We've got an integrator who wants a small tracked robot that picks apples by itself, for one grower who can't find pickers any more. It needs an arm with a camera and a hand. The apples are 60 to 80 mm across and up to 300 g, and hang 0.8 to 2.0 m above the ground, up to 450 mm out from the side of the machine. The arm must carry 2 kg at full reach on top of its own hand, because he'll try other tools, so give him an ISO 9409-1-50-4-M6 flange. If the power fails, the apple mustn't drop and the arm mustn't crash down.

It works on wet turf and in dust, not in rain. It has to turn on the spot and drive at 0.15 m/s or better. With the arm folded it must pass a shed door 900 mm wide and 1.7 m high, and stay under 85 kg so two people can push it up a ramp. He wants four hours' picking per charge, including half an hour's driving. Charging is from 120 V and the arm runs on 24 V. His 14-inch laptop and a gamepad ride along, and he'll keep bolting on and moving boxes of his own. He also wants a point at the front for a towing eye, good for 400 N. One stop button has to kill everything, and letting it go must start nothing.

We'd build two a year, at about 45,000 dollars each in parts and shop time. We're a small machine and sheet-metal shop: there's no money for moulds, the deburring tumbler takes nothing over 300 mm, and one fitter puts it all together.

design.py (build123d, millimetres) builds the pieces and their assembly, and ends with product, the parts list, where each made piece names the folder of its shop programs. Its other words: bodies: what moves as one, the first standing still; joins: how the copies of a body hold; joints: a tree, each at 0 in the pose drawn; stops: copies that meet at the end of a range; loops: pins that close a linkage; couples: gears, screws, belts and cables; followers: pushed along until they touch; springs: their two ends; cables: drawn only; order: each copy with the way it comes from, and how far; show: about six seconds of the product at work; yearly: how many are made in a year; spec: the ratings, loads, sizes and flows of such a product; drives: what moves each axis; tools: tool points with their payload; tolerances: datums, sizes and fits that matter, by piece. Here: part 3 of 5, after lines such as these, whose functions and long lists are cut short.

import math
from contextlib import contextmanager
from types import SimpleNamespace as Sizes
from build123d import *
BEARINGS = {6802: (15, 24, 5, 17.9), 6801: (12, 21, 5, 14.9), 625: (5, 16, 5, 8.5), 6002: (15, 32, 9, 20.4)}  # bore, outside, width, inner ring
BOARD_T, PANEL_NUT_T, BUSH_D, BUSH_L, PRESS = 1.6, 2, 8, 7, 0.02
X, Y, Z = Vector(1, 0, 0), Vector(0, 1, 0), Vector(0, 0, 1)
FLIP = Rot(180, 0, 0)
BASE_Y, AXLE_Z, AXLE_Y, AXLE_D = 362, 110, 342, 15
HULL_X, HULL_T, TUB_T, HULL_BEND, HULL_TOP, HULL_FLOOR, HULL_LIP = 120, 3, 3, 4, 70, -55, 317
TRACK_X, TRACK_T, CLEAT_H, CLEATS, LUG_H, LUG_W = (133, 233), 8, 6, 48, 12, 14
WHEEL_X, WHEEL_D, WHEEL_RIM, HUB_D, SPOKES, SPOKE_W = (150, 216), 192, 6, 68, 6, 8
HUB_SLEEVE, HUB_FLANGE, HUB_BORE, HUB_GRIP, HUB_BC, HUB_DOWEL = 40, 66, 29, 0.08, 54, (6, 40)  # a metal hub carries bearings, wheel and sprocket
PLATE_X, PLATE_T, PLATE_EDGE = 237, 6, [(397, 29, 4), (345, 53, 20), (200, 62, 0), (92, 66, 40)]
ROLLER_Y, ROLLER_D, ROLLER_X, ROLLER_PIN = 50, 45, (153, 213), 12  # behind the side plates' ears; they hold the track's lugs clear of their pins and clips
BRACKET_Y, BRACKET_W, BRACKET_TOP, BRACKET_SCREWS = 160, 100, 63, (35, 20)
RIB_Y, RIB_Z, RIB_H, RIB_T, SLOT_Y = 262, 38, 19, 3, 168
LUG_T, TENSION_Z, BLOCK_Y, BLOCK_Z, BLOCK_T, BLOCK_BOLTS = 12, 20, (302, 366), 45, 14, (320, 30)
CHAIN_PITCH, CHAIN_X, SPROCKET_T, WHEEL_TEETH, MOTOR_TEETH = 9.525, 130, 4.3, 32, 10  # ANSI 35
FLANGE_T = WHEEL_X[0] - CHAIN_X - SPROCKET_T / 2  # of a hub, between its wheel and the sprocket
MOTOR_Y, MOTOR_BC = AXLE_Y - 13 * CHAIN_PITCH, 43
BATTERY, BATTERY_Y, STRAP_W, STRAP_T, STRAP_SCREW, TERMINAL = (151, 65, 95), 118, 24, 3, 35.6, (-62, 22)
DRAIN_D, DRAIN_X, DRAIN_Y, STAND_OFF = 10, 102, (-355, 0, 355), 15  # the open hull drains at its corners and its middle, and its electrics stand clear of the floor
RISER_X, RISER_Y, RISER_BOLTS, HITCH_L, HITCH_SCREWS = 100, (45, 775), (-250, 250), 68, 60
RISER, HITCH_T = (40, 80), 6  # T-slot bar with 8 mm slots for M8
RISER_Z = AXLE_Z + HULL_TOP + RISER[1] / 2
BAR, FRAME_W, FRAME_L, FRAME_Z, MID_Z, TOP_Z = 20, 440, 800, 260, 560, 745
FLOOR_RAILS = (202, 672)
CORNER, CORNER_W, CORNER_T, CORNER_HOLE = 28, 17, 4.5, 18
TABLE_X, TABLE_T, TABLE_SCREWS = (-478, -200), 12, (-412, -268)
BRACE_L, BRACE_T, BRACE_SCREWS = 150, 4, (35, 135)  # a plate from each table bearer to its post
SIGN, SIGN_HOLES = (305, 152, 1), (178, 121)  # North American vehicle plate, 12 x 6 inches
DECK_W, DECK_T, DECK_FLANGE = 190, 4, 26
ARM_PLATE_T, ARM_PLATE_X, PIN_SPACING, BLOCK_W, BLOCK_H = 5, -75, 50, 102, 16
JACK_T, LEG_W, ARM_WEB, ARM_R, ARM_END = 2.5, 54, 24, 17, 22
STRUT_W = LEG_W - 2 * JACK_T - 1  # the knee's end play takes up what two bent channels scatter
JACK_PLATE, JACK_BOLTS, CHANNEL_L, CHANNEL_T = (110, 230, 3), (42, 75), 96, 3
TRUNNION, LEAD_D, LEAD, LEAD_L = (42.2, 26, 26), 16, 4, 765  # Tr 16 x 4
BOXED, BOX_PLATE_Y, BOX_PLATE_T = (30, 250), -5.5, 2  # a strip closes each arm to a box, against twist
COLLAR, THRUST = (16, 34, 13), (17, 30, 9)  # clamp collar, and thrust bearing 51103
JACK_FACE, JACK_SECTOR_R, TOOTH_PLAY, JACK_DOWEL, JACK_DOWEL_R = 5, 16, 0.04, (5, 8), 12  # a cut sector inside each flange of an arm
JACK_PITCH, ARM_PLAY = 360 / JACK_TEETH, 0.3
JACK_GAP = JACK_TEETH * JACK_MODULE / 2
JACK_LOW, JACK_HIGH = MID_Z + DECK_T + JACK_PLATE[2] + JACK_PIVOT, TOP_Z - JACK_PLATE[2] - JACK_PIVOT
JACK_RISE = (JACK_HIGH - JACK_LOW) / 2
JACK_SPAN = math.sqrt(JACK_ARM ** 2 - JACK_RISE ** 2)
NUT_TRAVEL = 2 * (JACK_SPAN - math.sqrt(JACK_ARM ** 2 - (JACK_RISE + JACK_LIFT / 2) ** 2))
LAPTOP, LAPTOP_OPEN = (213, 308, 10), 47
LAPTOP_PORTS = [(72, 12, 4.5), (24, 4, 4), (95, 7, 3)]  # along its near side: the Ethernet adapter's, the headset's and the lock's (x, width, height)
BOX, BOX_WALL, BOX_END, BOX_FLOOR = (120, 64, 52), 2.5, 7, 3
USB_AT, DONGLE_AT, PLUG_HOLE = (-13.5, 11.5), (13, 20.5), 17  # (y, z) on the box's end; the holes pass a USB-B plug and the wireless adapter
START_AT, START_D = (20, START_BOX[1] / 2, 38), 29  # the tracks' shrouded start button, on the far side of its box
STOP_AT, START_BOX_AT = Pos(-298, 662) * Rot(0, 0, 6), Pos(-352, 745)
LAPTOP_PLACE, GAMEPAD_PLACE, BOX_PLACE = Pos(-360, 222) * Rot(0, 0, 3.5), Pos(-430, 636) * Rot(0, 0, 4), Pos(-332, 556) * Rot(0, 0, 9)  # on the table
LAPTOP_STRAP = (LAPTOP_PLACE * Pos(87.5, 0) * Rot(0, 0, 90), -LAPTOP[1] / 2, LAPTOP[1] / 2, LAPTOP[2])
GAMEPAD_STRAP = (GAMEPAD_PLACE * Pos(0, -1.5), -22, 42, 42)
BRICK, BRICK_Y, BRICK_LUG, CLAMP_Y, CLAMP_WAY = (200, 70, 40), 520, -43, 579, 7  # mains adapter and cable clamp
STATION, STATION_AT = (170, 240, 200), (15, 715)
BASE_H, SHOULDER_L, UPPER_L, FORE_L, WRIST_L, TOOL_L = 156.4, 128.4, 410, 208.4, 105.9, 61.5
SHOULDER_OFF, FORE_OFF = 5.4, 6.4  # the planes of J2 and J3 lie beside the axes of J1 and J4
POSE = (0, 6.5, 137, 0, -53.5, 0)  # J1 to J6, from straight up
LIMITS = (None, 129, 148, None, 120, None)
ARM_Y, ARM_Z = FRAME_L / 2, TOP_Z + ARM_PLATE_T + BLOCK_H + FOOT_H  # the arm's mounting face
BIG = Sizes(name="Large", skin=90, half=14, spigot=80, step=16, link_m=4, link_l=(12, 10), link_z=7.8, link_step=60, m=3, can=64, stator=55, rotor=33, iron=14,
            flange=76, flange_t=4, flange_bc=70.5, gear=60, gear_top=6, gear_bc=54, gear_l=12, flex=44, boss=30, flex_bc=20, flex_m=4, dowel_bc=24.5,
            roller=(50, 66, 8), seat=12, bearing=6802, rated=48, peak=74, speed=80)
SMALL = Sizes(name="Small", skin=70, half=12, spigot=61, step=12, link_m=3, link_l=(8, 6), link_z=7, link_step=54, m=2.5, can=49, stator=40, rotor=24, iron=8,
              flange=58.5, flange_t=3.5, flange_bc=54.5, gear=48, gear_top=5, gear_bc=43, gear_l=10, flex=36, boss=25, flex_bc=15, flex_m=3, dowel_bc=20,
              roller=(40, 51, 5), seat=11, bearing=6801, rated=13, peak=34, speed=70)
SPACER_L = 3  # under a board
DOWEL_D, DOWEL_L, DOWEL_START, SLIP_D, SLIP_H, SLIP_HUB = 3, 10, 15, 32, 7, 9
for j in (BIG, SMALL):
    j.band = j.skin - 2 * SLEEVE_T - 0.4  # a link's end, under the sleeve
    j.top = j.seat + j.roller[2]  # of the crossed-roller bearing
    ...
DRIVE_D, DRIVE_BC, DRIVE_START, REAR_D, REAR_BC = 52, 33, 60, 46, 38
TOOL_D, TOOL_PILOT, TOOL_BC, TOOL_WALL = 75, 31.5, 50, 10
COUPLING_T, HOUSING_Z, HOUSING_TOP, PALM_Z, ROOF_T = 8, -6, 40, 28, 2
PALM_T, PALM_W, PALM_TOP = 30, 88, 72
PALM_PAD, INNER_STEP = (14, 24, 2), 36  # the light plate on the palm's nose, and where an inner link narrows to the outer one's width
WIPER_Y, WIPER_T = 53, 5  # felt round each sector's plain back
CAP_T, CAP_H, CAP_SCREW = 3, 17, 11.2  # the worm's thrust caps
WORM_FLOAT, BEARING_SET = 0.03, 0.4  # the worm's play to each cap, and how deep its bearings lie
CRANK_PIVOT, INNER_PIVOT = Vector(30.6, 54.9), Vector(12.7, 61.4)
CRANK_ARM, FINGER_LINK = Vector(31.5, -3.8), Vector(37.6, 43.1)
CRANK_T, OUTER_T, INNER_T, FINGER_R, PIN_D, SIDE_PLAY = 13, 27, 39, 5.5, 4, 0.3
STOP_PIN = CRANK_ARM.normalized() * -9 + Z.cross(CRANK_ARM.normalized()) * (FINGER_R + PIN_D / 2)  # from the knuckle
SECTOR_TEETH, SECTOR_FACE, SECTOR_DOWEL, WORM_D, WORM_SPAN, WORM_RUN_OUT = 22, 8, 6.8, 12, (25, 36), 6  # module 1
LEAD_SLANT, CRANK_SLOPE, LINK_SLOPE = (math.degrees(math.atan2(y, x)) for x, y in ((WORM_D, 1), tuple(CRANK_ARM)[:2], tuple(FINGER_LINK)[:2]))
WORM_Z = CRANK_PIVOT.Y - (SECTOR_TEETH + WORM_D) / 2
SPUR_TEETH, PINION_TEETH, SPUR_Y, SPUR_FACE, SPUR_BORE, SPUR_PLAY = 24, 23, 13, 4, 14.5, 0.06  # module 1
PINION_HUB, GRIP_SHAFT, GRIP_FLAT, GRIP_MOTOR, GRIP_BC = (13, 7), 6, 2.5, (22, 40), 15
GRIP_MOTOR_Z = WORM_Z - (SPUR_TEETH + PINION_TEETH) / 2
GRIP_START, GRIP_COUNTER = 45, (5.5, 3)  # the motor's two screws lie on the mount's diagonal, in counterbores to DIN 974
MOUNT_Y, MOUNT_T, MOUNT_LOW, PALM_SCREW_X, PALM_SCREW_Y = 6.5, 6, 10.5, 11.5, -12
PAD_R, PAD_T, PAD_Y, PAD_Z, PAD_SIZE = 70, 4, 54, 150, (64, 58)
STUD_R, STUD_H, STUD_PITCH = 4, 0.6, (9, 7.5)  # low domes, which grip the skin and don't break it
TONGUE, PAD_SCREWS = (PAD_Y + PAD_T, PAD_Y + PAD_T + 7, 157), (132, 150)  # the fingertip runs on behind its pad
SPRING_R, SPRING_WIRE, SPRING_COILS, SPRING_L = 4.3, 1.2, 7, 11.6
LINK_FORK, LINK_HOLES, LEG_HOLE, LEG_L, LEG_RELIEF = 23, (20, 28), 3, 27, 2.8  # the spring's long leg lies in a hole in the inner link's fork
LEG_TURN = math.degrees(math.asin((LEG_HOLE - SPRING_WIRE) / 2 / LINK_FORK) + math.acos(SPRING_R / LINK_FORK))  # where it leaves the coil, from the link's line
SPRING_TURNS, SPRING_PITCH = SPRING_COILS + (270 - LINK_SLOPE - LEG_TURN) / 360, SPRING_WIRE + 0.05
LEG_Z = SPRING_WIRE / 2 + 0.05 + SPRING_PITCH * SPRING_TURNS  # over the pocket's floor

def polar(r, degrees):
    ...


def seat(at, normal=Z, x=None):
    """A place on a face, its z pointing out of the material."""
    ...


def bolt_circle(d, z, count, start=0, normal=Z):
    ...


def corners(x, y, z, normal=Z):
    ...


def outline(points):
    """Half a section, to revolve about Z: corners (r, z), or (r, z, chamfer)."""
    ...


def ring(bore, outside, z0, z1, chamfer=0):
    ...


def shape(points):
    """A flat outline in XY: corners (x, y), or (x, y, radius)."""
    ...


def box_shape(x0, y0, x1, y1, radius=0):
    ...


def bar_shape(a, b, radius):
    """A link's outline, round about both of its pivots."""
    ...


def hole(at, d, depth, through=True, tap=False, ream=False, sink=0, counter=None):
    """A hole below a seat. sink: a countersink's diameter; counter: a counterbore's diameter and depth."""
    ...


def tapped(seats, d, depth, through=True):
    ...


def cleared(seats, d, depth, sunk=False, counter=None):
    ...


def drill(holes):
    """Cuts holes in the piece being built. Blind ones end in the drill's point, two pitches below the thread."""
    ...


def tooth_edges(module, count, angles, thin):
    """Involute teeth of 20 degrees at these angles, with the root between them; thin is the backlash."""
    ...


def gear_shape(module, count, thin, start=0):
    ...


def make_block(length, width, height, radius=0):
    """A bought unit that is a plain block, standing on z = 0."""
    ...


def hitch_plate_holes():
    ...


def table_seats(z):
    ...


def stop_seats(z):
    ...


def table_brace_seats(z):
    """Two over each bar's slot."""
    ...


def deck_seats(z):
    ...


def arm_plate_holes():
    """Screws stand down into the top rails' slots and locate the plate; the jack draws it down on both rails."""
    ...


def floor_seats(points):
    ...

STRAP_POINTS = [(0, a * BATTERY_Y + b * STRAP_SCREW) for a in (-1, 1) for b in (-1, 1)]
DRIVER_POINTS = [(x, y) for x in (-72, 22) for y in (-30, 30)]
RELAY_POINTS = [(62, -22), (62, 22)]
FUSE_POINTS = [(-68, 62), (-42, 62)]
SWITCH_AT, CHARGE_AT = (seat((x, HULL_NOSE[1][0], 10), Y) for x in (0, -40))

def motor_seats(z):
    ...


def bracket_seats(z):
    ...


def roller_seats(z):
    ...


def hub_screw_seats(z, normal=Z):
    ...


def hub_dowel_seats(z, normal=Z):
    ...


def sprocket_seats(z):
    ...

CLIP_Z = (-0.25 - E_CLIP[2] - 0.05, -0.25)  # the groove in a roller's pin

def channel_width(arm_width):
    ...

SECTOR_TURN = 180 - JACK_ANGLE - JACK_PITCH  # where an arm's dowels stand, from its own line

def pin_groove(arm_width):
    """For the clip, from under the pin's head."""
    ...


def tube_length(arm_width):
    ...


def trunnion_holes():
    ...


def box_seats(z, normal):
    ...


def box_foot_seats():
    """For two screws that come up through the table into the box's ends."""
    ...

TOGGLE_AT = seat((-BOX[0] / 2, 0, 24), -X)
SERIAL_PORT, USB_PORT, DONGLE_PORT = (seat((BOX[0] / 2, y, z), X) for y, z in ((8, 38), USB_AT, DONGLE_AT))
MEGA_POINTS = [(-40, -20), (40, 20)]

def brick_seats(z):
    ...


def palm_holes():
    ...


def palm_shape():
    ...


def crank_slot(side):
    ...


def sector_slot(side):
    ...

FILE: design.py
def make_wiper():
    """Oiled felt in the end of a crank's slot: it rubs on the sector's back and faces, and keeps the grease in the mesh and the dust out."""
    start, back, end, half = CRANK_PIVOT.X - 11.8, CRANK_PIVOT.X - SECTOR_TEETH / 2 + 1.4, CRANK_PIVOT.X - FINGER_R - 0.2, CRANK_T / 2 + SIDE_PLAY
    side = [(start, half, 4.5), (end, half), (end, SECTOR_FACE / 2), (back, SECTOR_FACE / 2)]
    with BuildPart() as p:
        extrude(shape(side + [(q[0], -q[1], *q[2:]) for q in side[::-1]]), WIPER_T, dir=Z)
    return p.part


def make_palm_pad():
    return make_block(*PALM_PAD, 3)


def spur_slot():
    """Leaves a wall of 0.9 to the crank's slot beside it."""
    return Plane.XZ.offset(-WORM_Z - 13.6) * box_shape(SPUR_Y - 1, 1 - PALM_T / 2, SPUR_Y + SPUR_FACE + 0.9, PALM_T / 2 - 1, 2.7)


def palm_pocket():
    """Takes weight out of the hand."""
    return Plane.XZ.offset(-WORM_Z - 17) * box_shape(-16, -8.5, 9, 8.5, 4.3)


def leg_relief(side):
    """Room for a finger spring's long leg to swing."""
    x0, x1 = sorted((side * 7.2, side * 22))
    return Pos(0, 0, side * (PALM_T / 2 - LEG_RELIEF)) * box_shape(x0, INNER_PIVOT.Y - 2, x1, PALM_TOP + 6, 2.7)


def make_palm():
    with BuildPart() as p:
        extrude(palm_shape(), PALM_T / 2, both=True)
        for side in (-1, 1):
            extrude(crank_slot(side), PALM_T, dir=Y, mode=Mode.SUBTRACT)
            extrude(sector_slot(side), PALM_T, dir=Y, mode=Mode.SUBTRACT)
            extrude(leg_relief(side), PALM_T, dir=side * Z, mode=Mode.SUBTRACT)
        extrude([spur_slot(), palm_pocket()], PALM_T, dir=-Y, mode=Mode.SUBTRACT)
        drill(palm_holes())
    return p.part


def worm_gap(r):
    """Half the width of the thread's groove at that radius."""
    return math.pi / 4 + 0.05 + (r - WORM_D / 2) * math.tan(math.radians(20))


def worm_groove(side):
    """One turn of the thread's groove, which lies under the crank's pivot at its start."""
    lead, r, z = math.pi, WORM_D / 2, side * CRANK_PIVOT.X
    section = Face(Wire.make_polygon([(x, 0, z + s * worm_gap(x)) for x, s in ((r - 1.25, -1), (r + 1.2, -1), (r + 1.2, 1), (r - 1.25, 1))]))
    return Solid.sweep(section, Wire([Edge.make_helix(lead, lead, r, (0, 0, z), lefthand=side < 0)]), is_frenet=True)


def worm_blank(stock=0):
    """stock: left on the gear's seat, the journals and the ends, for grinding."""
    a, b = WORM_SPAN
    journal, tip_z = (BEARINGS[625][0] + PRESS / 4) / 2 + stock, PALM_W / 2 - WORM_FLOAT + stock
    tip, end, hub = WORM_D / 2 + 1, PALM_W / 2 - BEARING_SET - BEARINGS[625][2], SPUR_BORE / 2 + PRESS + stock
    half = [(tip, a - WORM_RUN_OUT), (4.5, a - WORM_RUN_OUT), (4.5, a), (tip, a), (tip, b), (4, b), (4, end), (journal, end), (journal, tip_z, 0.3 + 2 * stock), (0, tip_z)]
    middle = [(tip, SPUR_Y - 0.5), (hub, SPUR_Y), (hub, SPUR_Y + SPUR_FACE), (tip, SPUR_Y + SPUR_FACE + 0.5)]
    return Solid.revolve(outline([(p[0], -p[1], *p[2:]) for p in half[::-1]] + middle + half), 360, Axis.Z)


def make_worm_shaft():
    with BuildPart() as p:
        add(worm_blank())
        for side in (-1, 1):  # a left-hand and a right-hand worm
            groove = worm_groove(side)
            for turn in range(-3, 3):
                add(groove.moved(Pos(0, 0, turn * math.pi)), mode=Mode.SUBTRACT)
    return p.part


def make_worm_gear():
    with BuildPart() as p:
        extrude(gear_shape(1, SPUR_TEETH, SPUR_PLAY), SPUR_FACE, dir=Z)
        drill([hole(seat((0, 0, SPUR_FACE)), SPUR_BORE, SPUR_FACE)])
    return p.part


def pinion_holes():
    d, length = PINION_HUB
    return tapped([seat((d / 2, 0, SPUR_FACE + length / 2), X)], 4, d / 2 - GRIP_FLAT + 0.2)


def pinion_blank():
    r, tip, hub, end = GRIP_SHAFT / 2, PINION_TEETH / 2 + 1, PINION_HUB[0] / 2, SPUR_FACE + PINION_HUB[1]
    return Solid.revolve(outline([(r, 0), (tip, 0), (tip, SPUR_FACE), (hub, SPUR_FACE), (hub, end), (r, end)]), 360, Axis.Z)


def make_pinion():
    end = SPUR_FACE + PINION_HUB[1]
    with BuildPart() as p:
        extrude(gear_shape(1, PINION_TEETH, SPUR_PLAY), SPUR_FACE, dir=Z)
        revolve(ring(0, PINION_HUB[0], SPUR_FACE, end), Axis.Z)
        drill([hole(seat((0, 0, end)), GRIP_SHAFT, end)] + pinion_holes())
    return p.part


def grip_motor_seats(z):
    return bolt_circle(GRIP_BC, z, 2, GRIP_START)


def grip_motor_holes():
    return tapped(grip_motor_seats(0), 2.5, 4, False)


def make_grip_motor():
    with BuildPart() as p:
        revolve(outline([(0, -GRIP_MOTOR[1]), (GRIP_MOTOR[0] / 2, -GRIP_MOTOR[1], 1), (GRIP_MOTOR[0] / 2, 0), (GRIP_SHAFT / 2 + 0.05, 0), (GRIP_SHAFT / 2 + 0.05, -6), (0, -6)]), Axis.Z)
        drill(grip_motor_holes())
    return p.part


def make_grip_shaft():
    start = SPUR_Y - MOUNT_Y + SPUR_FACE
    with BuildPart() as p:
        revolve(ring(0, GRIP_SHAFT - 0.02, -5.9, start + PINION_HUB[1], 0.3), Axis.Z)
        extrude(Pos(0, 0, start) * box_shape(GRIP_FLAT, -4, 4, 4), PINION_HUB[1], dir=Z, mode=Mode.SUBTRACT)
    return p.part


def motor_mount_holes():
    return ([hole(seat((0, 0, MOUNT_T)), GRIP_SHAFT + 1, MOUNT_T)] + cleared(grip_motor_seats(MOUNT_T), 2.5, MOUNT_T, counter=GRIP_COUNTER)
            + cleared([seat((s * PALM_SCREW_X, -MOUNT_LOW, MOUNT_T / 2), -Y) for s in (-1, 1)], 3, MOUNT_LOW + PALM_Z - ROOF_T - GRIP_MOTOR_Z))


def make_motor_mount():
    with BuildPart() as p:
        extrude(box_shape(-14.5, -MOUNT_LOW, 14.5, PALM_Z - ROOF_T - GRIP_MOTOR_Z), MOUNT_T, dir=Z)
        drill(motor_mount_holes())
    return p.part

def pivot_holes(points, thickness, tight):
    return [hole(seat(Vector(at) + Z * thickness / 2), PIN_D - 0.02 if tight else PIN_D + 0.05, thickness, ream=True) for at in points]


def crank_holes():
    return pivot_holes([(0, 0), (CRANK_ARM.length, 0)], CRANK_T, False) + [hole(seat((SECTOR_DOWEL, 0, CRANK_T / 2)), DOWEL_D - PRESS, CRANK_T, ream=True)]


def crank_fork():
    return Plane((SECTOR_TEETH / 2 - 1, 0, 0), Z, -X) * box_shape(-SECTOR_FACE / 2 - 0.05, -18, SECTOR_FACE / 2 + 0.05, 18)


def make_crank():
    """Forked over its sector, which drives it by a dowel."""
    with BuildPart() as p:
        extrude(bar_shape((0, 0), (CRANK_ARM.length, 0), FINGER_R), CRANK_T / 2, both=True)
        extrude(crank_fork(), 30, dir=-X, mode=Mode.SUBTRACT)
        drill(crank_holes())
    return p.part


SECTOR_ANGLES, SECTOR_PLAY = [360 * k / SECTOR_TEETH for k in range(-4, 2)], 0.1  # from the tooth that lies in the worm with the hand open


def sector_holes():
    return pivot_holes([(0, 0)], SECTOR_FACE, False) + [hole(seat(polar(SECTOR_DOWEL, 90 + CRANK_SLOPE) + Z * SECTOR_FACE / 2), DOWEL_D - PRESS, SECTOR_FACE, ream=True)]


def sector(hand):
    """Hard-rolled bronze on the hardened worm. Its teeth slant at the worm's lead angle; hand is 1 for the right-hand worm."""
    # The teeth are hobbed without a throat, and run in on their worm until they bear over 4 mm: 400 MPa with fruit held at 40 N
    twist = hand * math.degrees(SECTOR_FACE * math.tan(math.radians(LEAD_SLANT)) / (SECTOR_TEETH / 2))
    teeth = tooth_edges(1, SECTOR_TEETH, SECTOR_ANGLES, SECTOR_PLAY)
    face = Face(Wire(teeth + [Edge.make_three_point_arc(teeth[-1] @ 1, polar(SECTOR_TEETH / 2 - 1.25, 180), teeth[0] @ 0)]))
    with BuildPart() as p:
        add(Solid.extrude_linear_with_rotation(Pos(0, 0, -SECTOR_FACE / 2) * Rot(0, 0, -twist / 2) * face, (0, 0, -SECTOR_FACE / 2), Z * SECTOR_FACE, twist))
        drill(sector_holes())
    return p.part


def make_right_hand_sector():
    return sector(1)


def make_left_hand_sector():
    return sector(-1)


OUTER_LINK = FINGER_LINK - CRANK_ARM  # from the knuckle to the fingertip's outer pivot
TIP_PIVOT = CRANK_PIVOT - INNER_PIVOT


def outer_link_holes():
    return pivot_holes([(0, 0), OUTER_LINK, STOP_PIN], OUTER_T, True)


def fork(at, direction, thickness):
    """The floor of a fork that takes a piece of that thickness."""
    return Plane(at, Z, direction) * box_shape(-thickness / 2 - SIDE_PLAY, -18, thickness / 2 + SIDE_PLAY, 18)


def outer_link_forks():
    return [fork((-3, 18, 0), -Y, CRANK_T), fork((3, OUTER_LINK.Y - 11, 0), Y, CRANK_T)]


def make_outer_link():
    along = OUTER_LINK.normalized() * FINGER_R
    left = Z.cross(along)
    edge = [(-along - left, FINGER_R), (OUTER_LINK + along - left, FINGER_R), (OUTER_LINK + along + left, FINGER_R), (along * 3.6 + left, 8),
            (STOP_PIN + Vector(-6, 2), 4), (-along + left * 0.75, FINGER_R)]  # with a lug for the stop pin
    with BuildPart() as p:
        extrude(shape([(p.X, p.Y, r) for p, r in edge]), OUTER_T / 2, both=True)
        for floor, direction in zip(outer_link_forks(), (-Y, Y)):
            extrude(floor, 30, dir=direction, mode=Mode.SUBTRACT)
        drill(outer_link_holes())
    return p.part


def inner_link_holes():
    small = [hole(seat((x, 0, s * INNER_T / 2), s * Z), 2.2, 2.5, False) for x in LINK_HOLES for s in (-1, 1)]
    return (pivot_holes([(0, 0)], INNER_T, True) + pivot_holes([(FINGER_LINK.length, 0)], OUTER_T, True) + small
            + [hole(seat((LINK_FORK, 0, PALM_T / 2 - SPRING_L + LEG_Z), -X), LEG_HOLE, 5.5, False)])


def inner_link_step(side):
    return Pos(0, 0, side * OUTER_T / 2) * box_shape(INNER_STEP, -14, FINGER_LINK.length + 14, 14)


def inner_link_forks():
    return [fork((LINK_FORK, 0, 0), -X, PALM_T), fork((FINGER_LINK.length - 12, 0, 0), X, CRANK_T)]


def make_inner_link():
    with BuildPart() as p:
        extrude(bar_shape((0, 0), (FINGER_LINK.length, 0), FINGER_R), INNER_T / 2, both=True)
        for floor, direction in zip(inner_link_forks(), (-X, X)):
            extrude(floor, 30, dir=direction, mode=Mode.SUBTRACT)
        for side in (-1, 1):
            extrude(inner_link_step(side), INNER_T, dir=side * Z, mode=Mode.SUBTRACT)
        drill(inner_link_holes())
    return p.part


TIP_AT = INNER_PIVOT + FINGER_LINK  # the fingertip's inner pivot, with the hand open


def pad_seats(x):
    return [seat((x, z, 0), -X) for z in PAD_SCREWS]


def fingertip_holes():
    return pivot_holes([(0, 0), TIP_PIVOT], CRANK_T, False) + tapped([Pos(-TIP_AT) * at for at in pad_seats(TONGUE[0])], 3, TONGUE[1] - TONGUE[0])


def make_fingertip():
    x0, x1, top = TONGUE[0] - TIP_AT.X, TONGUE[1] - TIP_AT.X, TONGUE[2] - TIP_AT.Y
    a, b = polar(FINGER_R, 135), TIP_PIVOT + polar(FINGER_R, 45)
    with BuildPart() as p:
        extrude(bar_shape((0, 0), TIP_PIVOT, FINGER_R), CRANK_T / 2, both=True)
        extrude(shape([(0, 0), (TIP_PIVOT.X, TIP_PIVOT.Y), (b.X, b.Y), (x1, b.Y + b.X - x1, 8), (x1, top, 3), (x0, top), (x0, a.Y + x0 - a.X, 6), (a.X, a.Y)]), CRANK_T / 2, both=True)
        drill(fingertip_holes())
    return p.part


def make_pad():
    """A studded dish that cups the apple, with a groove in its back for the fingertip."""
    centre, (wide, long) = Vector(PAD_Y - PAD_R, PAD_Z), PAD_SIZE
    with BuildPart() as p:
        with Locations(centre):
            Sphere(PAD_R + PAD_T, rotation=(0, 0, 180))
        extrude(Plane.YZ.offset(30) * box_shape(PAD_Z - long / 2 + 2, -wide / 2, PAD_Z + long / 2, wide / 2, 14), 40, dir=X, mode=Mode.INTERSECT)
        extrude(box_shape(PAD_Y - 4, PAD_Z - long / 2 + 3, TONGUE[0] + 2, TONGUE[2] + 3), 9, both=True)
        with Locations(centre):
            Sphere(PAD_R, rotation=(0, 0, 180), mode=Mode.SUBTRACT)
        extrude(box_shape(TONGUE[0], 100, TONGUE[1], TONGUE[2] + 0.4), CRANK_T / 2 + 0.3, both=True, mode=Mode.SUBTRACT)
        grid = [(STUD_PITCH[0] * a, STUD_PITCH[1] * b) for a in range(-2, 3) for b in range(-3, 4)]
        studs = [Vector(math.sqrt(PAD_R ** 2 - u * u - v * v), u, v) / PAD_R for u, v in grid if v or PAD_Z + u not in PAD_SCREWS]
        add([Solid.make_sphere(STUD_R, Plane(centre + at * (PAD_R + STUD_R - STUD_H), z_dir=-at), angle1=45) for at in studs])
        drill(cleared(pad_seats(PAD_Y + 0.3), 3, PAD_T, sunk=True))
        drill([hole(at * FLIP, 8, 6) for at in pad_seats(PAD_Y - 0.3)])
    return p.part


def leg_tip():
    """The end of a finger spring's long leg, from the foot of its coil."""
    return polar(SPRING_R, LINK_SLOPE + LEG_TURN) + polar(LEG_L, LINK_SLOPE + LEG_TURN - 90) + Z * LEG_Z


def make_finger_spring():
    """A left-hand torsion spring round the inner link's pin: its short leg stands in the palm, and its long one turns the link inward, which holds the knuckle on its stop.
    At 1.8 N mm a degree it gives 170 N mm with the hand open, 85 with it shut, and 215 (1270 MPa) with the finger curled."""
    r, past = SPRING_WIRE / 2, 1 / 30
    coil = Edge.make_helix(SPRING_PITCH, SPRING_PITCH * (SPRING_TURNS + 2 * past), SPRING_R, (0, 0, r + 0.05 - SPRING_PITCH * past), lefthand=True).rotate(Axis.Z, 360 * past - 90)
    with BuildPart() as p:
        sweep(Plane(coil @ 0, z_dir=coil % 0) * Face(Wire.make_circle(r)), coil, is_frenet=True)
        with Locations(polar(SPRING_R, -90) + Z * (r - 1.8)):
            Cylinder(r - 0.05, 3.6)
        add(Solid.make_cylinder(r - 0.05, LEG_L, Plane(leg_tip(), z_dir=polar(1, LINK_SLOPE + LEG_TURN + 90))))
    return p.part


def bearing_cap_holes():
    return cleared([seat((x, 0, CAP_T)) for x in (-CAP_SCREW, CAP_SCREW)], 3, CAP_T + 0.2, sunk=True)


def bearing_cap(stock=0):
    """The worm's hardened end bears on it when only one finger is loaded (2100 N at most), so the ball bearings take no thrust. stock: left on that face, for grinding."""
    with BuildPart() as p:
        extrude(Pos(0, 0, -stock) * box_shape(-PALM_T / 2, -CAP_H / 2, PALM_T / 2, CAP_H / 2, 2), CAP_T + stock, dir=Z)
        drill(bearing_cap_holes())
    return p.part


def make_bearing_cap():
    return bearing_cap()


# ================================================================ where the copies stand, and in what order they go in
places, bodies, order = {}, {"frame": []}, []
joins, joints, couples, followers, loops, stops, drives, springs, cables, fasteners = [], [], [], [], [], [], [], [], [], {}
benches = [order]


def way(at, direction=Z):
    """A direction of a place's own frame, in the product's."""
    return (at * Pos(direction)).position - at.position


def point(at, x=0, y=0, z=0):
    return (at * Pos(x, y, z)).position


def lay(origin, x, z):
    return Plane(origin, x, z).location


def put(piece, at, body="frame"):
    places.setdefault(piece, []).append(at)
    name = f"{piece}-{len(places[piece])}"
    bodies.setdefault(body, []).append(name)
    return name


def step(names, direction, travel, away=()):
    """away: further moves, for what lies in a closed place."""
    benches[-1].append({"put": names, **({"path": [Vector(direction) * travel, *away]} if away else {"from": Vector(direction), "travel": travel})})


def fit(piece, at, body, direction, travel, away=()):
    name = put(piece, at, body)
    step([name], direction, travel, away)
    return name


def wrap(piece, at, body, how):
    name = put(piece, at, body)
    benches[-1].append({"put": [name], "in_place": how})
    return name


@contextmanager
def aside(name, direction, travel, away=()):
    """What is fitted inside is built on a bench, and then goes in as one."""
    benches.append([])
    yield
    steps = benches.pop()
    benches[-1].append({"group": name, "steps": steps})
    step(["@" + name], direction, travel, away)


def screws(kind, d, length, seats, body="frame", away=()):
    """Screws on their seats; those that point the same way go in at one step."""
    piece, rows, names = f"{kind} screw M{d}x{length}", {}, []
    fasteners[piece] = {"Cap": "ISO4762", "Button": "ISO7380", "Sunk": "ISO10642", "Hex": "ISO4017"}[kind] + f" M{d}x{length}"
    for at in seats:
        names.append(put(piece, at, body))
        rows.setdefault(tuple(round(v, 5) for v in way(at)), []).append(names[-1])
    for direction, row in rows.items():
        step(row, direction, length + (15 if away else 1), away)
    return names


def nuts(d, seats, body="frame", away=()):
    """Nylon-insert nuts. Screws that have no nut are set with thread-locker."""
    fasteners[f"Nut M{d}"] = f"ISO7040 M{d}"
    step([put(f"Nut M{d}", at, body) for at in seats], way(seats[0]), 16, away)


def dowels(piece, d, length, seats, body, direction, *holders):
    """Dowels that stand on their seats, pressed into the holders."""
    fasteners[piece] = f"ISO2338 {d}x{length}"
    names = [put(piece, at, body) for at in seats]
    step(names, direction, length + 2)
    joins.extend([name, holder, "press"] for name in names for holder in holders)


def spring_pins(d, seats, body, direction, *holders):
    """Driven through both pieces once these are screwed together."""
    names = [put(f"Spring pin {d}x{DOWEL_L}", at, body) for at in seats]
    step(names, direction, DOWEL_L + 6)
    joins.extend([name, holder, "press"] for name in names for holder in holders)


def bearing(number, at, fixed, turning, direction, travel, housing, shaft=None, inner_turns=True):
    outer = put(f"Bearing {number} outer ring", at, fixed if inner_turns else turning)
    inner = put(f"Bearing {number} inner ring", at, turning if inner_turns else fixed)
    step([outer, inner], direction, travel)
    joins.append([outer, housing, "press"])
    if shaft:
        joins.append([inner, shaft, "press"])
    return inner


def hinge(name, on, moves, at, axis, **more):
    joints.append({"name": name, "type": "hinge", "on": on, "moves": moves, "at": at, "axis": Vector(axis), **more})


def cable(d, body, points, at=Location(), finish="black rubber"):
    """A cable through points of one frame; a point may name another body first."""
    owners = [p[0] if isinstance(p[0], str) else body for p in points]
    spots = [point(at, *p[-3:]) for p in points]
    ways = [((spots[k] - spots[max(k - 1, 0)]).normalized() if k else Vector()) + ((spots[k + 1] - spots[k]).normalized() if k < len(spots) - 1 else Vector()) for k in range(len(spots))]
    cables.append({"d": d, "finish": finish, "through": [[owner, spot, w.normalized()] for owner, spot, w in zip(owners, spots, ways)]})


# ---------------------------------------------------------------- tracked base
HULL = Pos(0, BASE_Y, AXLE_Z)
FLOOR = HULL * Pos(0, 0, HULL_FLOOR + TUB_T)
SIDES = {"right": HULL, "left": HULL * Rot(0, 0, 180)}


def on_side(side, x, y=0, z=0):
    """A place on one side of the base: x along the vehicle, y up, z outward."""
    return SIDES[side] * lay((x, y, z), Y, X)


def fit_hull():
    tub = fit("Hull tub", HULL, "frame", Z, 100)
    for side in SIDES:  # TIG welded
        wall = fit("Hull side", on_side(side, HULL_X), "frame", way(SIDES[side], X), 100)
        joins.append([tub, wall, "weld"])
        for y in (-BRACKET_Y, BRACKET_Y):
            joins.append([wall, fit("Track bracket", on_side(side, PLATE_X, y), "frame", way(SIDES[side], X), 20), "weld"])
    points = DRIVER_POINTS + RELAY_POINTS + FUSE_POINTS
    step([put("Stand-off", FLOOR * Pos(x, y)) for x, y in points], Z, 130)
    for piece in ("Motor controller", "Contactor", "Fuse holder"):
        fit(piece, FLOOR * Pos(0, 0, STAND_OFF), "frame", Z, 130)
    screws("Button", 4, 25, [HULL * at for at in floor_seats(points)])
    for piece, at in (("Main switch", SWITCH_AT), ("Charging socket", CHARGE_AT)):
        fit(piece, HULL * at, "frame", Y, 40)
        fit("Panel nut", HULL * at * Pos(0, 0, -TUB_T) * FLIP, "frame", -Y, 40, [Y * -60, Z * 90])


def fit_batteries():
    for y in (-BATTERY_Y, BATTERY_Y):
        fit("Battery", FLOOR * Pos(0, y), "frame", Z, 130)
        fit("Battery strap", FLOOR * Pos(0, y, BATTERY[2]), "frame", Z, 130)
    screws("Hex", 6, 110, [HULL * at for at in floor_seats(STRAP_POINTS)])
    nuts(6, [FLOOR * Pos(x, y, BATTERY[2] + STRAP_T) for x, y in STRAP_POINTS])


def fit_track(side):
    out, shaft = way(SIDES[side], X), f"{side} motor"
    motor_at = on_side(side, HULL_X - HULL_T, MOTOR_Y)
    motor, output = put("Gearmotor", motor_at), put("Gearmotor shaft", motor_at, shaft)
    step([motor, output], -out, 56, [Z * 110])
    screws("Button", 5, 12, [on_side(side, HULL_X) * at for at in motor_seats(0)])
    small = fit("Motor sprocket", on_side(side, CHAIN_X, MOTOR_Y), shaft, out, 20)
    fasteners["Set screw M4x4"] = "ISO4026 M4x4"
    fit("Set screw M4x4", on_side(side, CHAIN_X, MOTOR_Y) * seat((0, 9, 8), Y), shaft, Z, 6)
    hinge(shaft, "frame", shaft, motor_at.position, X)
    wheels = {}
    for y, name in ((AXLE_Y, f"{side} track"), (-AXLE_Y, f"{side} idler")):
        axle = fit("Axle", on_side(side, HULL_X, y), "frame", out, 20)
        inside = on_side(side, HULL_X - HULL_T, y) * FLIP
        fasteners["Washer M8"] = "ISO7089 M8"
        with aside(name + " axle bolt", -out, 60, [way(SIDES[side], Y) * -math.copysign(60, y), Z * 110]):
            screws("Hex", 8, 20, [inside * Pos(0, 0, 1.6)])
            fit("Washer M8", inside, "frame", out, 22)
        at = on_side(side, WHEEL_X[0], y)
        width, turned = WHEEL_X[1] - WHEEL_X[0], at * Rot(0, 0, 180 * (y < 0))
        with aside(name + " wheel", out, 140):
            hub = fit("Wheel hub", turned, name, out, 10)
            bearing(6002, at, "frame", name, -out, 35, hub, inner_turns=False)
            fit("Bearing spacer", at * Pos(0, 0, BEARINGS[6002][2]), "frame", out, 60)
            bearing(6002, at * Pos(0, 0, width - BEARINGS[6002][2]), "frame", name, out, 12, hub, inner_turns=False)
            dowels("Wheel dowel", *HUB_DOWEL, [turned * s for s in hub_dowel_seats(-14)], name, out, hub)
            wheels[name] = fit("Wheel", turned, name, out, width + 15)
            joins.append([wheels[name], hub, "press"])
            step([put("Washer M5", turned * s, name) for s in hub_screw_seats(width)], out, 15)
            screws("Cap", 5, 80, [turned * s for s in hub_screw_seats(width + 1)], name)
            if y > 0:
                large = fit("Wheel sprocket", on_side(side, CHAIN_X, y), name, -out, 10)
                screws("Button", 6, 16, [at * s for s in sprocket_seats(-FLANGE_T - SPROCKET_T)], name)
        fit("Axle spacer", on_side(side, WHEEL_X[1], y), "frame", out, 40)
        hinge(name, "frame", name, at.position, X)
    chain = wrap("Chain", on_side(side, CHAIN_X, AXLE_Y), "frame", "wound")
    face = on_side(side, PLATE_X + PLATE_T)
    with aside(f"{side} side plate", out, 100):
        plate = fit("Side plate", on_side(side, PLATE_X), "frame", out, 10)
        joins.append([plate, fit("Side rib", face, "frame", out, 10), "weld"])
        ends = [face, face * Rot(0, 0, 180)]
        for end in ends:
            joins.append([plate, fit("Tension lug", end * lay((RIB_Y, 0, 0), Y, X), "frame", out, 10), "weld"])
        for end in ends:
            fit("Axle block", end * Pos(AXLE_Y, 0), "frame", out, 10)
            bolts = [end * Pos(BLOCK_BOLTS[0], s * BLOCK_BOLTS[1]) for s in (-1, 1)]
            screws("Hex", 8, 30, [at * Pos(0, 0, BLOCK_T) for at in bolts])
            nuts(8, [at * Pos(0, 0, -PLATE_T) * FLIP for at in bolts])
            screws("Hex", 6, 50, [end * seat((BLOCK_Y[0] - 50, s * TENSION_Z, 10), -X) for s in (-1, 1)])
        for k, at in enumerate(roller_seats(0)):
            name, at = f"{side} roller {k + 1}", on_side(side, ROLLER_X[0]) * at
            fasteners["Roller clip"] = "DIN6799 9"
            with aside(name, -out, 10):
                fit("Roller pin", at, "frame", -out, 10)
                fit("Roller", at, name, -out, 70)
                fit("Roller clip", at * Pos(0, 0, CLIP_Z[0]), "frame", way(at, -X), 16)
            hinge(name, "frame", name, at.position, X)
        screws("Hex", 8, 20, [face * at for at in roller_seats(0)])
    for y in (-BRACKET_Y, BRACKET_Y):
        screws("Button", 5, 20, [face * Pos(y, 0) * at for at in bracket_seats(RIB_T)])
        nuts(5, [face * Pos(y, 0) * at * FLIP for at in bracket_seats(-PLATE_T - HULL_T)], away=[way(face, X) * -math.copysign(110, y), Z * 150])
    track = wrap("Track", on_side(side, TRACK_X[0]), "frame", "wound")
    couples.append({"follows": shaft, "drive": f"{side} track", "between": [small, large], "belt": chain})
    couples.append({"follows": f"{side} idler", "drive": f"{side} track", "between": [wheels[f"{side} idler"], wheels[f"{side} track"]], "belt": track})
    # 7.6 and 19 N m through 10 : 32 at 97%. A skid turn on turf asks 24 to 31 N m; at the peak the chain pulls 1230 N of its 2100
    drives.append({"joint": f"{side} track", "by": [motor, output], "rated": 23.6, "peak": 59, "speed": 126})


fit_hull()
fit_batteries()
for side in SIDES:
    fit_track(side)


# ---------------------------------------------------------------- frame
def bar(piece, start, along, length, direction=Z, travel=30, x=None):
    """A bar goes in with its slot nuts, which are slid in from its end beforehand."""
    at, held = seat(start, along, x), []
    name = put(piece, at)
    benches[-1].append({"group": f"{name} with nuts", "steps": [{"put": [name], "from": Z, "travel": 10}, {"put": held, "from": Vector(along), "travel": length + 12}]})
    step([f"@{name} with nuts"], direction, travel)
    return Sizes(along=Vector(along), nuts=held)


def slot_nut(owner, at, normal, piece="Slot nut M5"):
    owner.nuts.append(put(piece, lay(at, owner.along, normal)))


def corner(at, first, u, second, v):
    """A bracket with one leg along u on the first bar and the other along v on the second."""
    at, u, v = Vector(at), Vector(u), Vector(v)
    across = u.cross(v)
    away = [Z * 520 if across.Z else across * math.copysign(90, across.dot(at - Y * ARM_Y))]
    fit("Corner bracket", lay(at, u, across), "frame", (u + v).normalized(), 10)
    for owner, along, normal in ((first, u, v), (second, v, u)):
        slot_nut(owner, at + along * CORNER_HOLE, normal)
    screws("Button", 5, 10, [seat(at + along * CORNER_HOLE + normal * CORNER_T, normal) for along, normal in ((u, v), (v, u))], away=away)


def fit_risers():
    length, z = RISER_Y[1] - RISER_Y[0], RISER_Z - 20
    risers = {s: bar("Riser", (s * RISER_X, RISER_Y[0], RISER_Z), Y, length, x=-X) for s in (-1, 1)}
    for s, riser in risers.items():
        for y in RISER_BOLTS:
            at = seat((s * RISER_X, BASE_Y + y, RISER_Z - 40), -Z)
            slot_nut(riser, at.position, -Z, "Wide slot nut M8")
            screws("Hex", 8, 12, [at * Pos(0, 0, HULL_T)], away=[X * -s * 50, Z * 130])
    cross = bar("Cross riser", (20 - RISER_X, RISER_Y[0] + 20, RISER_Z), X, 2 * RISER_X - RISER[0], Z, 90, Y)
    front = lay((0, RISER_Y[0], z), X, -Y)
    with aside("hitch", -Y, 20):
        fit("Hitch plate", front, "frame", -Y, 10)
        fit("Hitch", front * Pos(0, 0, HITCH_T), "frame", -Y, 10)
        screws("Sunk", 8, 20, [front * FLIP])
    for s in (-1, 1):
        slot_nut(cross, (s * HITCH_SCREWS, RISER_Y[0], z), -Y, "Wide slot nut M8")
    screws("Button", 8, 16, [front * h.at for h in hitch_plate_holes()[:4]])
    return risers


def fit_frame(risers):
    x, inner, ends, low = (FRAME_W - BAR) / 2, FRAME_W / 2 - BAR, {BAR / 2: 1, FRAME_L - BAR / 2: -1}, FRAME_Z + BAR / 2
    floor = {y: bar("Floor rail", (-inner, y, low), X, 2 * inner) for y in FLOOR_RAILS}
    posts = {(s, y): bar("Post" if s > 0 else "Table post", (s * x, y, FRAME_Z), Z, TOP_Z - FRAME_Z) for s in (-1, 1) for y in ends}
    levels = {FRAME_Z + BAR: 1, MID_Z - BAR: -1, TOP_Z - BAR: -1}  # the face that takes the brackets, and the way it looks
    rails = {}
    for z, up in levels.items():
        for s in (-1, 1):
            rails[s, z] = bar("Long rail", (s * x, BAR, z - up * BAR / 2), Y, FRAME_L - 2 * BAR, s * X)
            for y, inward in ends.items():
                corner((s * x, y + inward * BAR / 2, z), rails[s, z], Y * inward, posts[s, y], Z * up)
        for y, inward in ends.items() if z < MID_Z else ():  # no top cross rails: the jack's screw rises past them
            rails[y, z] = bar("Cross rail", (-inner, y, z - up * BAR / 2), X, 2 * inner, -inward * Y)
            for s in (-1, 1):
                corner((s * inner, y, z), rails[y, z], X * -s, posts[s, y], Z * up)
    for y, inward in ends.items():  # brackets lie flat in the corners of the middle tier
        for s in (-1, 1):
            corner((s * inner, y + inward * BAR / 2, MID_Z - BAR / 2), rails[y, MID_Z - BAR], X * -s, rails[s, MID_Z - BAR], Y * inward)
    for y, rail in floor.items():
        for s in (-1, 1):
            for v in (-1, 1):
                corner((s * inner, y + v * BAR / 2, low), rail, X * -s, rails[s, FRAME_Z + BAR], Y * v)
            slot_nut(risers[s], (s * RISER_X, y, FRAME_Z), Z, "Wide slot nut M5")
        seats = [seat((s * RISER_X, y, FRAME_Z + BAR)) for s in (-1, 1)]
        step([put("Table washer", at) for at in seats], Z, 5)  # it bridges the slot's lips
        screws("Button", 5, 30, [at * Pos(0, 0, 2.5) for at in seats])
    bearers = {}
    for y in ends:
        bearers[y] = bar("Table bearer", (TABLE_X[0], y, TOP_Z - BAR / 2), X, -TABLE_X[0] - FRAME_W / 2)
        at = seat((-inner, y, TOP_Z - BAR / 2), X)
        fit("Table washer", at, "frame", X, 5)
        screws("Cap", 5, 35, [at * Pos(0, 0, 2.5)])
        out = -ends[y] * Y
        brace = lay((-inner, y - ends[y] * BAR / 2, TOP_Z), -X if ends[y] > 0 else -Z, out)
        fit("Table brace", brace, "frame", out, 10)
        for place in table_brace_seats(0):
            spot = (brace * place).position
            slot_nut(posts[-1, y] if spot.X > -FRAME_W / 2 else bearers[y], spot, out)
        step([put("Washer M5", brace * place) for place in table_brace_seats(BRACE_T)], out, 5)
        screws("Button", 5, 10, [brace * place for place in table_brace_seats(BRACE_T + 1)])
    sign = lay((0, 0, MID_Z - BAR / 2 - SIGN_HOLES[1] / 2), X, -Y)
    fit("Sign", sign, "frame", -Y, 10)
    seats = [sign * Pos(s * SIGN_HOLES[0] / 2, SIGN_HOLES[1] / 2) for s in (-1, 1)]
    for at in seats:
        slot_nut(rails[BAR / 2, MID_Z - BAR], at.position, -Y)
    screws("Button", 5, 6, [at * Pos(0, 0, SIGN[2]) for at in seats])
    deck = Pos(0, ARM_Y, MID_Z)
    fit("Jack deck", deck * Pos(0, 0, DECK_T) * FLIP, "frame", Z, 30)
    for at in deck_seats(0):
        slot_nut(rails[math.copysign(1, at.position.X), MID_Z - BAR], (deck * at).position, Z)
    fasteners["Washer M5"] = "ISO7089 M5"
    step([put("Washer M5", deck * at) for at in deck_seats(DECK_T)], Z, 5)
    screws("Button", 5, 10, [deck * at for at in deck_seats(DECK_T + 1)])
    fit("Table", Pos(0, 0, TOP_Z), "frame", Z, 20)
    for at in table_seats(TOP_Z):
        slot_nut(bearers[round(at.position.Y)], at.position, Z)
    step([put("Table washer", at) for at in table_seats(TOP_Z + TABLE_T)], Z, 5)
    screws("Hex", 5, 20, table_seats(TOP_Z + TABLE_T + 2.5))


risers = fit_risers()
fit_frame(risers)


# ---------------------------------------------------------------- jack
def fit_jack():
    mid, knee = JACK_LOW + JACK_RISE, JACK_GAP + JACK_SPAN
    foot, saddle = Pos(0, ARM_Y, MID_Z + DECK_T), Pos(0, ARM_Y, TOP_Z) * FLIP
    sectors = {}
    fasteners["Pivot clip"] = "DIN6799 9"
    with aside("jack", Z, 200):
        for base, channel_piece, arm_piece, body, kind, z, up, width in ((foot, "Jack foot", "Jack leg", "frame", "leg", JACK_LOW, 1, LEG_W),
                                                                         (saddle, "Jack saddle", "Jack strut", "lift", "strut", JACK_HIGH, -1, STRUT_W)):
            with aside(f"jack {kind}s", Z, 60):
                joins.append([fit("Jack plate", base, body, Z, 10), fit(channel_piece, base * Pos(0, 0, JACK_PLATE[2]), body, Z * up, 10), "weld"])
                with aside(f"meshed {kind}s", Z * up, 60):
                    for s, end in ((-1, "front"), (1, "rear")):
                        along = Vector(0, s * JACK_SPAN, up * JACK_RISE).normalized()
                        at = lay((0, ARM_Y + s * JACK_GAP, z), along, X * s * up)
                        name = f"{end} {kind}"
                        with aside(name, Y * s, 15):
                            arm = fit(arm_piece, at, name, Z, 10)
                            joins.append([arm, fit(f"{kind.title()} strip", at * seat((0, BOX_PLATE_Y, 0), Y), name, way(at, Y), 25), "weld"])
                            for side in (-1, 1):
                                flange = at * Rot(0, 0, SECTOR_TURN) * Rot(90 - 90 * side, 0, 0) * Pos(0, 0, width / 2)
                                sector = fit("Jack sector", flange * Pos(0, 0, -JACK_T - JACK_FACE / 2) * Rot(0, 0, JACK_PITCH / 4), name, way(at, -X), 35)
                                dowels("Sector dowel", *JACK_DOWEL, [flange * Pos(JACK_DOWEL_R, 0, -JACK_DOWEL[1])], name, way(flange), arm, sector)
                                sectors[end, kind, s * side] = sector
                            fit(f"{kind.title()} tube", at * Pos(0, 0, -tube_length(width) / 2), name, way(at, polar(1, SECTOR_TURN - 90)), 40)
                for s in (-1, 1):
                    head = lay((channel_width(width) / 2, ARM_Y + s * JACK_GAP, z), Y * -s, X)
                    fit(f"{kind.title()} pin", head, body, X, 70)
                    fit("Pivot clip", head * Pos(0, 0, pin_groove(width)[0]), body, Y * s, 16)
        front, rear = (lay((0, ARM_Y + s * knee, mid), X, Y) for s in (-1, 1))
        head = front * Pos(0, 0, -TRUNNION[2] / 2 - THRUST[2])
        with aside("jack screw set", -Y, 800):
            screw = fit("Lead screw", head, "jack screw", Y, 10)
            fit("Screw head", head, "jack screw", -Y, 20)
            fasteners["Head pin"] = "ISO2338 5x24"
            joins.append([fit("Head pin", head * seat((-12, 0, -7), X), "jack screw", X, 26), "Screw head-1", "press"])
            fit("Thrust bearing", head, "thrust block", Y, LEAD_L)  # its two washers and its cage are drawn as one
            fit("Thrust block", front, "thrust block", Y, LEAD_L)
            for at in (front * Pos(0, 0, TRUNNION[2] / 2 + 0.2), rear * Pos(0, 0, -TRUNNION[2] / 2 - NUT_TRAVEL - COLLAR[2])):
                collar = fit("Clamp collar", at, "jack screw", Y, LEAD_L)
                joins.append([collar, screw, "clamp"])
            nut = fit("Jack nut", rear, "jack nut", Y, 40)
        for at, body in ((front, "thrust block"), (rear, "jack nut")):
            for h in trunnion_holes():
                fit("Shoulder screw", at * h.at, body, way(at * h.at), 18)
    for s, pair in ((-1, slice(2)), (1, slice(2, 4))):
        screws("Hex", 6, 16, [foot * at for at in corners(*JACK_BOLTS, JACK_PLATE[2])[pair]], away=[X * s * 500])
        nuts(6, [foot * at for at in corners(*JACK_BOLTS, -DECK_T, -Z)[pair]], away=[Z * -20, X * s * 500])
    top = Pos(0, ARM_Y, TOP_Z)
    fit("Arm plate", top, "lift", Z, 20)
    screws("Button", 5, 10, [top * h.at for h in arm_plate_holes() if h.tap], "lift")
    fit("Arm block", top * Pos(0, 0, ARM_PLATE_T), "lift", Z, 20)
    screws("Cap", 6, 25, [top * at for at in corners(*JACK_BOLTS, ARM_PLATE_T + BLOCK_H - 6.5)], "lift")
    for s, pair in ((-1, slice(2)), (1, slice(2, 4))):
        nuts(6, [top * at for at in corners(*JACK_BOLTS, -JACK_PLATE[2], -Z)[pair]], "lift", [Z * -20, X * s * 500])
    for s, end in ((-1, "front"), (1, "rear")):
        hinge(f"{end} leg", "frame", f"{end} leg", (0, ARM_Y + s * JACK_GAP, JACK_LOW), X)
    hinge("front knee", "front leg", "front strut", front.position, X)
    hinge("saddle", "front strut", "lift", (0, ARM_Y - JACK_GAP, JACK_HIGH), -X)
    hinge("rear strut", "lift", "rear strut", (0, ARM_Y + JACK_GAP, JACK_HIGH), X)
    hinge("thrust block", "front leg", "thrust block", front.position, X)
    hinge("jack", "thrust block", "jack screw", front.position, Y, range=[0, 360 * NUT_TRAVEL / LEAD], holds_by=[screw, nut])
    joints.append({"name": "jack nut", "type": "slide", "on": "thrust block", "moves": "jack nut", "at": rear.position, "axis": -Y, "range": [0, NUT_TRAVEL]})
    couples.append({"follows": "jack nut", "drive": "jack", "ratio": LEAD / 360, "between": [nut, screw], "unit": True})
    couples.append({"follows": "rear leg", "drive": "front leg", "ratio": -1, "between": [sectors["rear", "leg", 1], sectors["front", "leg", 1]]})
    couples.append({"follows": "rear strut", "drive": "saddle", "ratio": -1, "between": [sectors["rear", "strut", 1], sectors["front", "strut", 1]]})
    loops.extend({"between": [body, "jack nut"], "at": rear.position, "axis": X} for body in ("rear leg", "rear strut"))
    stops.append({"joint": "jack", "at": 0, "between": ["Arm plate-1", "Long rail-6"]})
    stops.append({"joint": "jack", "at": 360 * NUT_TRAVEL / LEAD, "between": [collar, nut]})


fit_jack()


# ---------------------------------------------------------------- equipment
TABLE = Pos(0, 0, TOP_Z + TABLE_T)
LAPTOP_AT = TABLE * LAPTOP_PLACE
BOX_AT = TABLE * BOX_PLACE * Pos(0, 0, BOX_FLOOR)
ADAPTER_AT = TABLE * Pos(-224, 535)
STATION_PLACE = Pos(*STATION_AT, FRAME_Z + BAR)
BRICK_AT, CLAMP_AT = Pos(0, BRICK_Y, FRAME_Z), Pos(-RISER_X, CLAMP_Y, FRAME_Z)

def fit_equipment():
    def lies(names, under="Table-1"):
        step(names, Z, 30)
        joins.append([names[0], under, "rests"])

    station = put("Power station", STATION_PLACE)
    step([station, put("Station lamp", STATION_PLACE * lay((-25, 3 - STATION[1] / 2, 75), X, -Y))], Y, 260)
    joins.extend([station, rail, "rests"] for rail in ("Floor rail-2", "Cross rail-2"))
    joins.append([wrap("Station strap", STATION_PLACE * Pos(35, 0), "frame", "tied"), station, "tie"])
    fit("Mains adapter", BRICK_AT, "frame", Z, 30)
    fit("Cable clamp", CLAMP_AT, "frame", Z, 30)
    for at in [BRICK_AT * at for at in brick_seats(0)] + [CLAMP_AT]:
        slot_nut(risers[math.copysign(1, at.position.X)], at.position, Z, "Wide slot nut M5")
    for at in brick_seats(3):
        screws("Button", 5, 12, [BRICK_AT * at], away=[Z * 30, X * math.copysign(400, at.position.X)])
    screws("Button", 5, 20, [CLAMP_AT * Pos(0, 0, 11)])
    lies([put("Laptop base", LAPTOP_AT), put("Laptop screen", LAPTOP_AT * Pos(LAPTOP[0] / 2 - 4, 0, LAPTOP[2]) * Rot(0, -LAPTOP_OPEN, 0))])
    plug = fit("Ethernet adapter", LAPTOP_AT * seat((LAPTOP_PORTS[0][0], -LAPTOP[1] / 2, LAPTOP[2] / 2), -Y), "frame", way(LAPTOP_AT, -Y), 10)
    joins.append([plug, "Laptop base-1", "press"])
    lies([put("Gamepad", TABLE * GAMEPAD_PLACE)])
    for piece, strap, held in (("Laptop strap", LAPTOP_STRAP, "Laptop base-1"), ("Gamepad strap", GAMEPAD_STRAP, "Gamepad-1")):
        joins.append([wrap(piece, TABLE * strap[0], "frame", "tied"), held, "tie"])
    lies([put("Tape roll", TABLE * Pos(-402, 434))])
    lies([put("Serial adapter", ADAPTER_AT)])
    step([put(piece, TABLE * STOP_AT * Pos(0, 0, z)) for piece, z in (("Stop base", 0), ("Stop lid", 34), ("Stop button", 60))], Z, 30)
    step([put("Track start box", TABLE * START_BOX_AT), put("Track start button", TABLE * START_BOX_AT * seat(START_AT, Y))], Z, 30)
    under = [at * FLIP for at in stop_seats(TOP_Z)]
    step([put("Table washer", at) for at in under], -Z, 5)
    screws("Button", 5, 25, [at * Pos(0, 0, 2.5) for at in under])
    floor = BOX_AT * Pos(0, 0, -BOX_FLOOR)
    with aside("control unit", Z, 30):
        fit("Box floor", floor, "frame", Z, 10)
        mega = fit("Microcontroller board", BOX_AT, "frame", Z, 10)
        screws("Sunk", 3, 8, [floor * seat((x, y, 0), -Z) for x, y in MEGA_POINTS])
        host = fit("USB host board", BOX_AT, "frame", Z, 10)
        joins.append([host, mega, "press"])  # held by its pins in the socket strips
        with aside("control box", Z, 40):
            box = fit("Control box", BOX_AT, "frame", Z, 10)
            joins.append([fit("Serial converter", BOX_AT * Pos(25, 8, BOX[2] - 3 - 14), "frame", -Z, 55), box, "glue"])
            joins.append([fit("Cable bush", BOX_AT * SERIAL_PORT * FLIP, "frame", way(BOX_AT, X), 10), box, "press"])
            fit("Mode switch", BOX_AT * TOGGLE_AT, "frame", way(BOX_AT, X), 24, [Z * -35])
            fit("Switch nut", BOX_AT * TOGGLE_AT, "frame", way(BOX_AT, -X), 17)
        screws("Sunk", 3, 10, [floor * at for at in box_seats(0, -Z)])
        for piece, at, board in (("USB plug", USB_AT, mega), ("Bluetooth adapter", DONGLE_AT, host)):  # the adapter's aerial stands outside the metal box
            joins.append([fit(piece, BOX_AT * seat((50.8, *at), X), "frame", way(BOX_AT, X), 22), board, "press"])
    screws("Button", 4, 25, [Pos(0, 0, TOP_Z) * BOX_PLACE * at for at in box_foot_seats()])


fit_equipment()


# ---------------------------------------------------------------- arm
FOOT = Pos(0, ARM_Y, ARM_Z)
LINKS = ["lift", "shoulder", "upper arm", "forearm", "first wrist", "second wrist", "tool"]
AXES = ["J1 base", "J2 shoulder", "J3 elbow", "J4 forearm roll", "J5 wrist bend", "J6 tool roll"]
ACTUATORS = [BIG, BIG, BIG, SMALL, SMALL, SMALL]
STEPS = [Pos(0, 0, BASE_H), Pos(0, -SHOULDER_OFF, SHOULDER_L), Pos(0, 0, UPPER_L), Pos(0, FORE_OFF, FORE_L), Pos(0, 0, WRIST_L), Pos(0, 0, WRIST_L)]
FACING = [Rot(0, 0, 0), Rot(90, 0, 0), Rot(-90, 0, 0), Rot(0, 0, 0), Rot(-90, 0, 0), Rot(0, 0, 0)]  # from the motor to the output
before, after = [], []  # each joint's frame on its two links, z along the link
for k, angle in enumerate(POSE):
    before.append((after[-1] if after else FOOT) * STEPS[k])
    after.append(before[k] * (Rot(0, angle, 0) if LIMITS[k] else Rot(0, 0, angle)))
MOTOR_SIDE, OUTPUT_SIDE = ([at * facing for at, facing in zip(frames, FACING)] for frames in (before, after))
LINK_AT = [before[1] * lay((0, 0, 0), -Z, X), after[1] * lay((0, 0, 0), Z, X), after[2] * lay((0, 0, 0), Z, -X),
           before[4] * lay((0, 0, 0), -Z, -X), after[4] * lay((0, 0, 0), Z, -X)]
TOOL = after[5]
WRIST_BOARD = TOOL * Pos(0, 0, TOOL_L - TOOL_WALL - SPACER_L) * FLIP
GRIP_BOARD = TOOL * Pos(0, 0, TOOL_L + COUPLING_T + SPACER_L) * Rot(0, 0, 15 - DRIVE_START)
HAND = TOOL * Pos(0, 0, TOOL_L + COUPLING_T - HOUSING_Z)
